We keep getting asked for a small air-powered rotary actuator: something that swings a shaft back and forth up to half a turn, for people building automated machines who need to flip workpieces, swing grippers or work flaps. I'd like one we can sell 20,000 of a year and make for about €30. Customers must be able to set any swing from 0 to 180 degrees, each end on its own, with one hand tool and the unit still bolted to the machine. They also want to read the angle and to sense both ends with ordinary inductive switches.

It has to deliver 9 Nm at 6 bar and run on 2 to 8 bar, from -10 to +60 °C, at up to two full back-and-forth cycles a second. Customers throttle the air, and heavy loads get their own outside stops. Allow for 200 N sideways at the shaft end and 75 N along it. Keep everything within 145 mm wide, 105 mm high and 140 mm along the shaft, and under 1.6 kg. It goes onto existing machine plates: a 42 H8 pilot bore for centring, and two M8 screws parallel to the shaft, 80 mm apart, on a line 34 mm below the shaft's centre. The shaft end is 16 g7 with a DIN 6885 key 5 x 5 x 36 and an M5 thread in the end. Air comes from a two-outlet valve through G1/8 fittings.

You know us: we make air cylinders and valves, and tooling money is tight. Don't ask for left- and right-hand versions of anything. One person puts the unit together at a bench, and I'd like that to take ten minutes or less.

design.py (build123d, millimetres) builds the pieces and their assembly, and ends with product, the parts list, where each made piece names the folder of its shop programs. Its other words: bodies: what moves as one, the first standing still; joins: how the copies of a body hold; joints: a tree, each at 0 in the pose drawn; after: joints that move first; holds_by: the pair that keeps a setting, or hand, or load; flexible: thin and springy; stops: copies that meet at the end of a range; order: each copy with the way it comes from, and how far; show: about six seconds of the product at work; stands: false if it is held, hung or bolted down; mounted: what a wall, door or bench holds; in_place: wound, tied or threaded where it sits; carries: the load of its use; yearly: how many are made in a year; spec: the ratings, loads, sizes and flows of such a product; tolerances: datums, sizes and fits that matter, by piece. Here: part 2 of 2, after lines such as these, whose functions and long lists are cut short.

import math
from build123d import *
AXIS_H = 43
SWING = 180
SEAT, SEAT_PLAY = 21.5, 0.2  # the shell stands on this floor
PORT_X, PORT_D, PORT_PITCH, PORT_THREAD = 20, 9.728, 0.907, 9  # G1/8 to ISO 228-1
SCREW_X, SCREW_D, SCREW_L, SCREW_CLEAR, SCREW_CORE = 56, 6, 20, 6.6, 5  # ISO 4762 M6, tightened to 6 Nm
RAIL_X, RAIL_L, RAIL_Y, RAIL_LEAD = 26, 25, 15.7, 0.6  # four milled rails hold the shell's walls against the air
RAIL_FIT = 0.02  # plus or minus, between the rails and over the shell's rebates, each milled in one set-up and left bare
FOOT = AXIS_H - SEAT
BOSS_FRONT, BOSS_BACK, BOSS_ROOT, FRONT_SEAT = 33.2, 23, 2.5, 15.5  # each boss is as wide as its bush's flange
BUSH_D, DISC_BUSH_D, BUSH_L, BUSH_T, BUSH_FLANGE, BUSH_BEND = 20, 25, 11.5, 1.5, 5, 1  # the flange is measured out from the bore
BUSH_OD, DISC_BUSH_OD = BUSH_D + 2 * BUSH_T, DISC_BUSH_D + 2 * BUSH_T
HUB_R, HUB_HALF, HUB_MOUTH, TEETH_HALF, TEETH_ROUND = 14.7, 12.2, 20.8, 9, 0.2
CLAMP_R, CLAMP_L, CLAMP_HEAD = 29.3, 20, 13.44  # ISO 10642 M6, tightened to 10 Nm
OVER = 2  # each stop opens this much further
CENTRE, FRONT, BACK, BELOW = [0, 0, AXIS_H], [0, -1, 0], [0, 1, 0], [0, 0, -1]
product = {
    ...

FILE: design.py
    "pieces": {
        "Base": {"folder": "base", "material": "zinc", "finish": "#8c8670 paint"},
        "Shell": {"folder": "shell", "material": "zinc", "finish": "#a09a84 paint"},
        "Base seal": {"folder": "base_seal", "material": "rubber NBR", "finish": "black rubber"},
        "Cushion": {"folder": "cushion", "material": "TPU", "finish": "#d8c890 plastic"},
        "Shaft": {"folder": "shaft", "material": "steel C45", "finish": "nickel"},
        "Vane": {"folder": "vane", "material": "PA6-GF30", "finish": "grey plastic"},
        "Vane seal": {"folder": "vane_seal", "material": "rubber NBR", "finish": "black rubber"},
        "Stop disc": {"folder": "stop_disc", "material": "sintered steel", "finish": "nickel"},
        "Cam": {"folder": "cam", "material": "sintered steel", "finish": "nickel"},
        "Stop jaw": {"folder": "stop_jaw", "material": "sintered steel", "finish": "nickel"},
        "Scale ring": {"folder": "scale_ring", "material": "ABS", "finish": "black plastic"},
        "Cap": {"folder": "cap", "material": "ABS", "finish": "black plastic"},
        "Bush": {"bought": "flanged composite bush 20 x 23 x 11.5, flange 30", "finish": "tin-plated steel", "grams": 12,
                 "material": "mild steel strip with sintered bronze and PTFE lining"},
        "Disc bush": {"bought": "flanged composite bush 25 x 28 x 11.5, flange 35", "finish": "tin-plated steel", "grams": 14.6,
                      "material": "mild steel strip with sintered bronze and PTFE lining"},
        "Key": {"bought": "parallel key DIN6885 A 5 x 5 x 36, steel C45", "material": "steel C45", "finish": "bright steel", "grams": 6.8},
        "Shim": {"bought": "shim ring DIN 988 15 x 21 x 0.5", "material": "steel DC01", "finish": "bright steel", "grams": 0.7},
        "Circlip": {"bought": "shaft circlip DIN 471 15 x 1, groove 14.3 x 1.1", "material": "spring steel", "finish": "blackened spring steel", "grams": 0.7, "flexible": True},
        "Housing screw": {"bought": f"ISO4762 M6x{SCREW_L}, 8.8, with locking patch", "finish": "zinc steel"},
        "Clamp screw": {"bought": f"ISO10642 M6x{CLAMP_L}, 10.9, with locking patch"},
    },
    "bodies": {
        "housing": ["Base-1", "Shell-1"],
        "rotor": ["Shaft-1", "Key-1", "Vane-1", "Vane seal-1", "Stop disc-1", "Shim-1", "Circlip-1", "Scale ring-1", "Cap-1"],
        **{f"stop {n}": [f"Cam-{n}", f"Stop jaw-{n}", f"Clamp screw-{n}"] for n in (1, 2)},
    },
    "joins": [
        ["Bush-1", "Shell-1", "press"], ["Disc bush-1", "Shell-1", "press"], ["Cushion-1", "Base-1", "press"], ["Cushion-2", "Base-1", "press"],
        ["Key-1", "Shaft-1", "press"], ["Vane seal-1", "Vane-1", "overmould"],
        ["Scale ring-1", "Stop disc-1", "snap"], ["Cap-1", "Scale ring-1", "snap"], ["Circlip-1", "Shaft-1", "snap"],
    ],
    "joints": [
        # the swivel runs from -2 to 182 when both stops are opened fully
        {"name": "swivel", "type": "hinge", "on": "housing", "moves": "rotor", "at": CENTRE, "axis": BACK, "range": [0, SWING], "holds_by": "load"},
        *[{"name": f"set stop {n}", "type": "hinge", "on": "rotor", "moves": f"stop {n}", "at": CENTRE, "axis": axis, "range": [-OVER, SWING / 2],
           "after": {"swivel": SWING / 2}, "holds_by": [f"Cam-{n}", "Stop disc-1"]} for n, axis in ((1, FRONT), (2, BACK))],
    ],
    "stops": [
        {"joint": "swivel", "at": 0, "between": ["Stop jaw-1", "Cushion-1"]},
        {"joint": "swivel", "at": SWING, "between": ["Stop jaw-2", "Cushion-2"]},
        *[{"joint": f"set stop {n}", "at": end, "between": [f"Stop jaw-{n}", "Stop disc-1"]} for n in (1, 2) for end in (-OVER, SWING / 2)],
    ],
    "order": [
        {"put": ["Base-1"]},
        {"put": ["Base seal-1"], "from": [0, 0, 1], "travel": 15},
        {"put": ["Cushion-1", "Cushion-2"], "from": FRONT, "travel": 15},
        {"group": "motor", "steps": [
            {"put": ["Shell-1"]},
            {"put": ["Disc bush-1"], "from": FRONT, "travel": 15},
            {"put": ["Bush-1"], "from": BACK, "travel": 15},
            {"group": "vane", "steps": [{"put": ["Vane-1"]}, {"put": ["Vane seal-1"], "in_place": "poured"}]},  # pressed and cured on the vane in a mould
            {"put": ["@vane"], "from": BELOW, "travel": 45},
            {"put": ["Shaft-1"], "from": BACK, "travel": 75},
        ]},
        {"put": ["@motor"], "from": [0, 0, 1], "travel": 25},
        {"put": ["Housing screw-1", "Housing screw-2"], "from": BELOW, "travel": 40},
        {"group": "stops", "steps": [
            {"put": ["Scale ring-1"]},
            {"put": ["Stop disc-1"], "from": FRONT, "travel": 20},
            {"put": ["Cam-1", "Cam-2"], "from": FRONT, "travel": 15},
            {"put": ["Stop jaw-1", "Stop jaw-2"], "from": BACK, "travel": 20},
            {"put": ["Clamp screw-1", "Clamp screw-2"], "from": FRONT, "travel": 25},
        ]},
        {"put": ["@stops"], "from": FRONT, "travel": 30},
        {"put": ["Shim-1"], "from": FRONT, "travel": 10},
        {"put": ["Circlip-1"], "from": FRONT, "travel": 10},
        {"put": ["Cap-1"], "from": FRONT, "travel": 20},
        {"put": ["Key-1"], "from": [-1, 0, 0], "travel": 10},
    ],
    "show": [
        {"move": {"swivel": SWING}, "seconds": 1.2},
        {"move": {"swivel": 0}, "seconds": 1.2},
        {"move": {"swivel": 90}, "seconds": 0.6},
        {"move": {"set stop 1": 45, "set stop 2": 45}, "seconds": 1.2},
        {"move": {"swivel": 135}, "seconds": 0.5},
        {"move": {"swivel": 45}, "seconds": 0.7},
        {"move": {"swivel": 135}, "seconds": 0.7},
    ],
    "carries": [{"on": ["Shaft-1"], "newtons": 200}],

    "spec": {
        "size": [130, 125.5, 92], "grams": 1300,
        "mates": [["Base-1", "G1/8"], ["Base-1", "holes 80"], ["Shaft-1", "M5"]],
        "loads": [{"in": "Shell-1", "bar": 8}, {"joint": "swivel", "newton_metres": 15}, {"on": "Shaft-1", "newtons": 75, "way": BACK}],
        "flows": [{"of": "air", "bar": 8, "in": [x, 0, 2], "out": [x, 0, AXIS_H - HUB_R], "bore": 3} for x in (-PORT_X, PORT_X)],
    },
    "tolerances": {
        "Base": {"datums": [[SCREW_X, SCREW_CLEAR / 2 + 1, SEAT], [RAIL_X, -RAIL_Y, SEAT + 1], [SCREW_X + SCREW_CLEAR / 2, 0, SEAT - 1]],
                 "features": [{"at": [x, RAIL_Y, SEAT + 1], "place": RAIL_FIT} for x in (-RAIL_X, RAIL_X)]},
        "Shell": {"datums": [[SCREW_X, -FOOT, SCREW_D / 2 + 1], [RAIL_X, 1 - FOOT, RAIL_Y], [DISC_BUSH_OD / 2, 0, BOSS_FRONT - BUSH_L / 2]],
                  "features": [{"at": [x, 1 - FOOT, -RAIL_Y], "place": RAIL_FIT} for x in (-RAIL_X, RAIL_X)]},
    },
    "stands": False,
    "mounted": ["Base-1"],
}
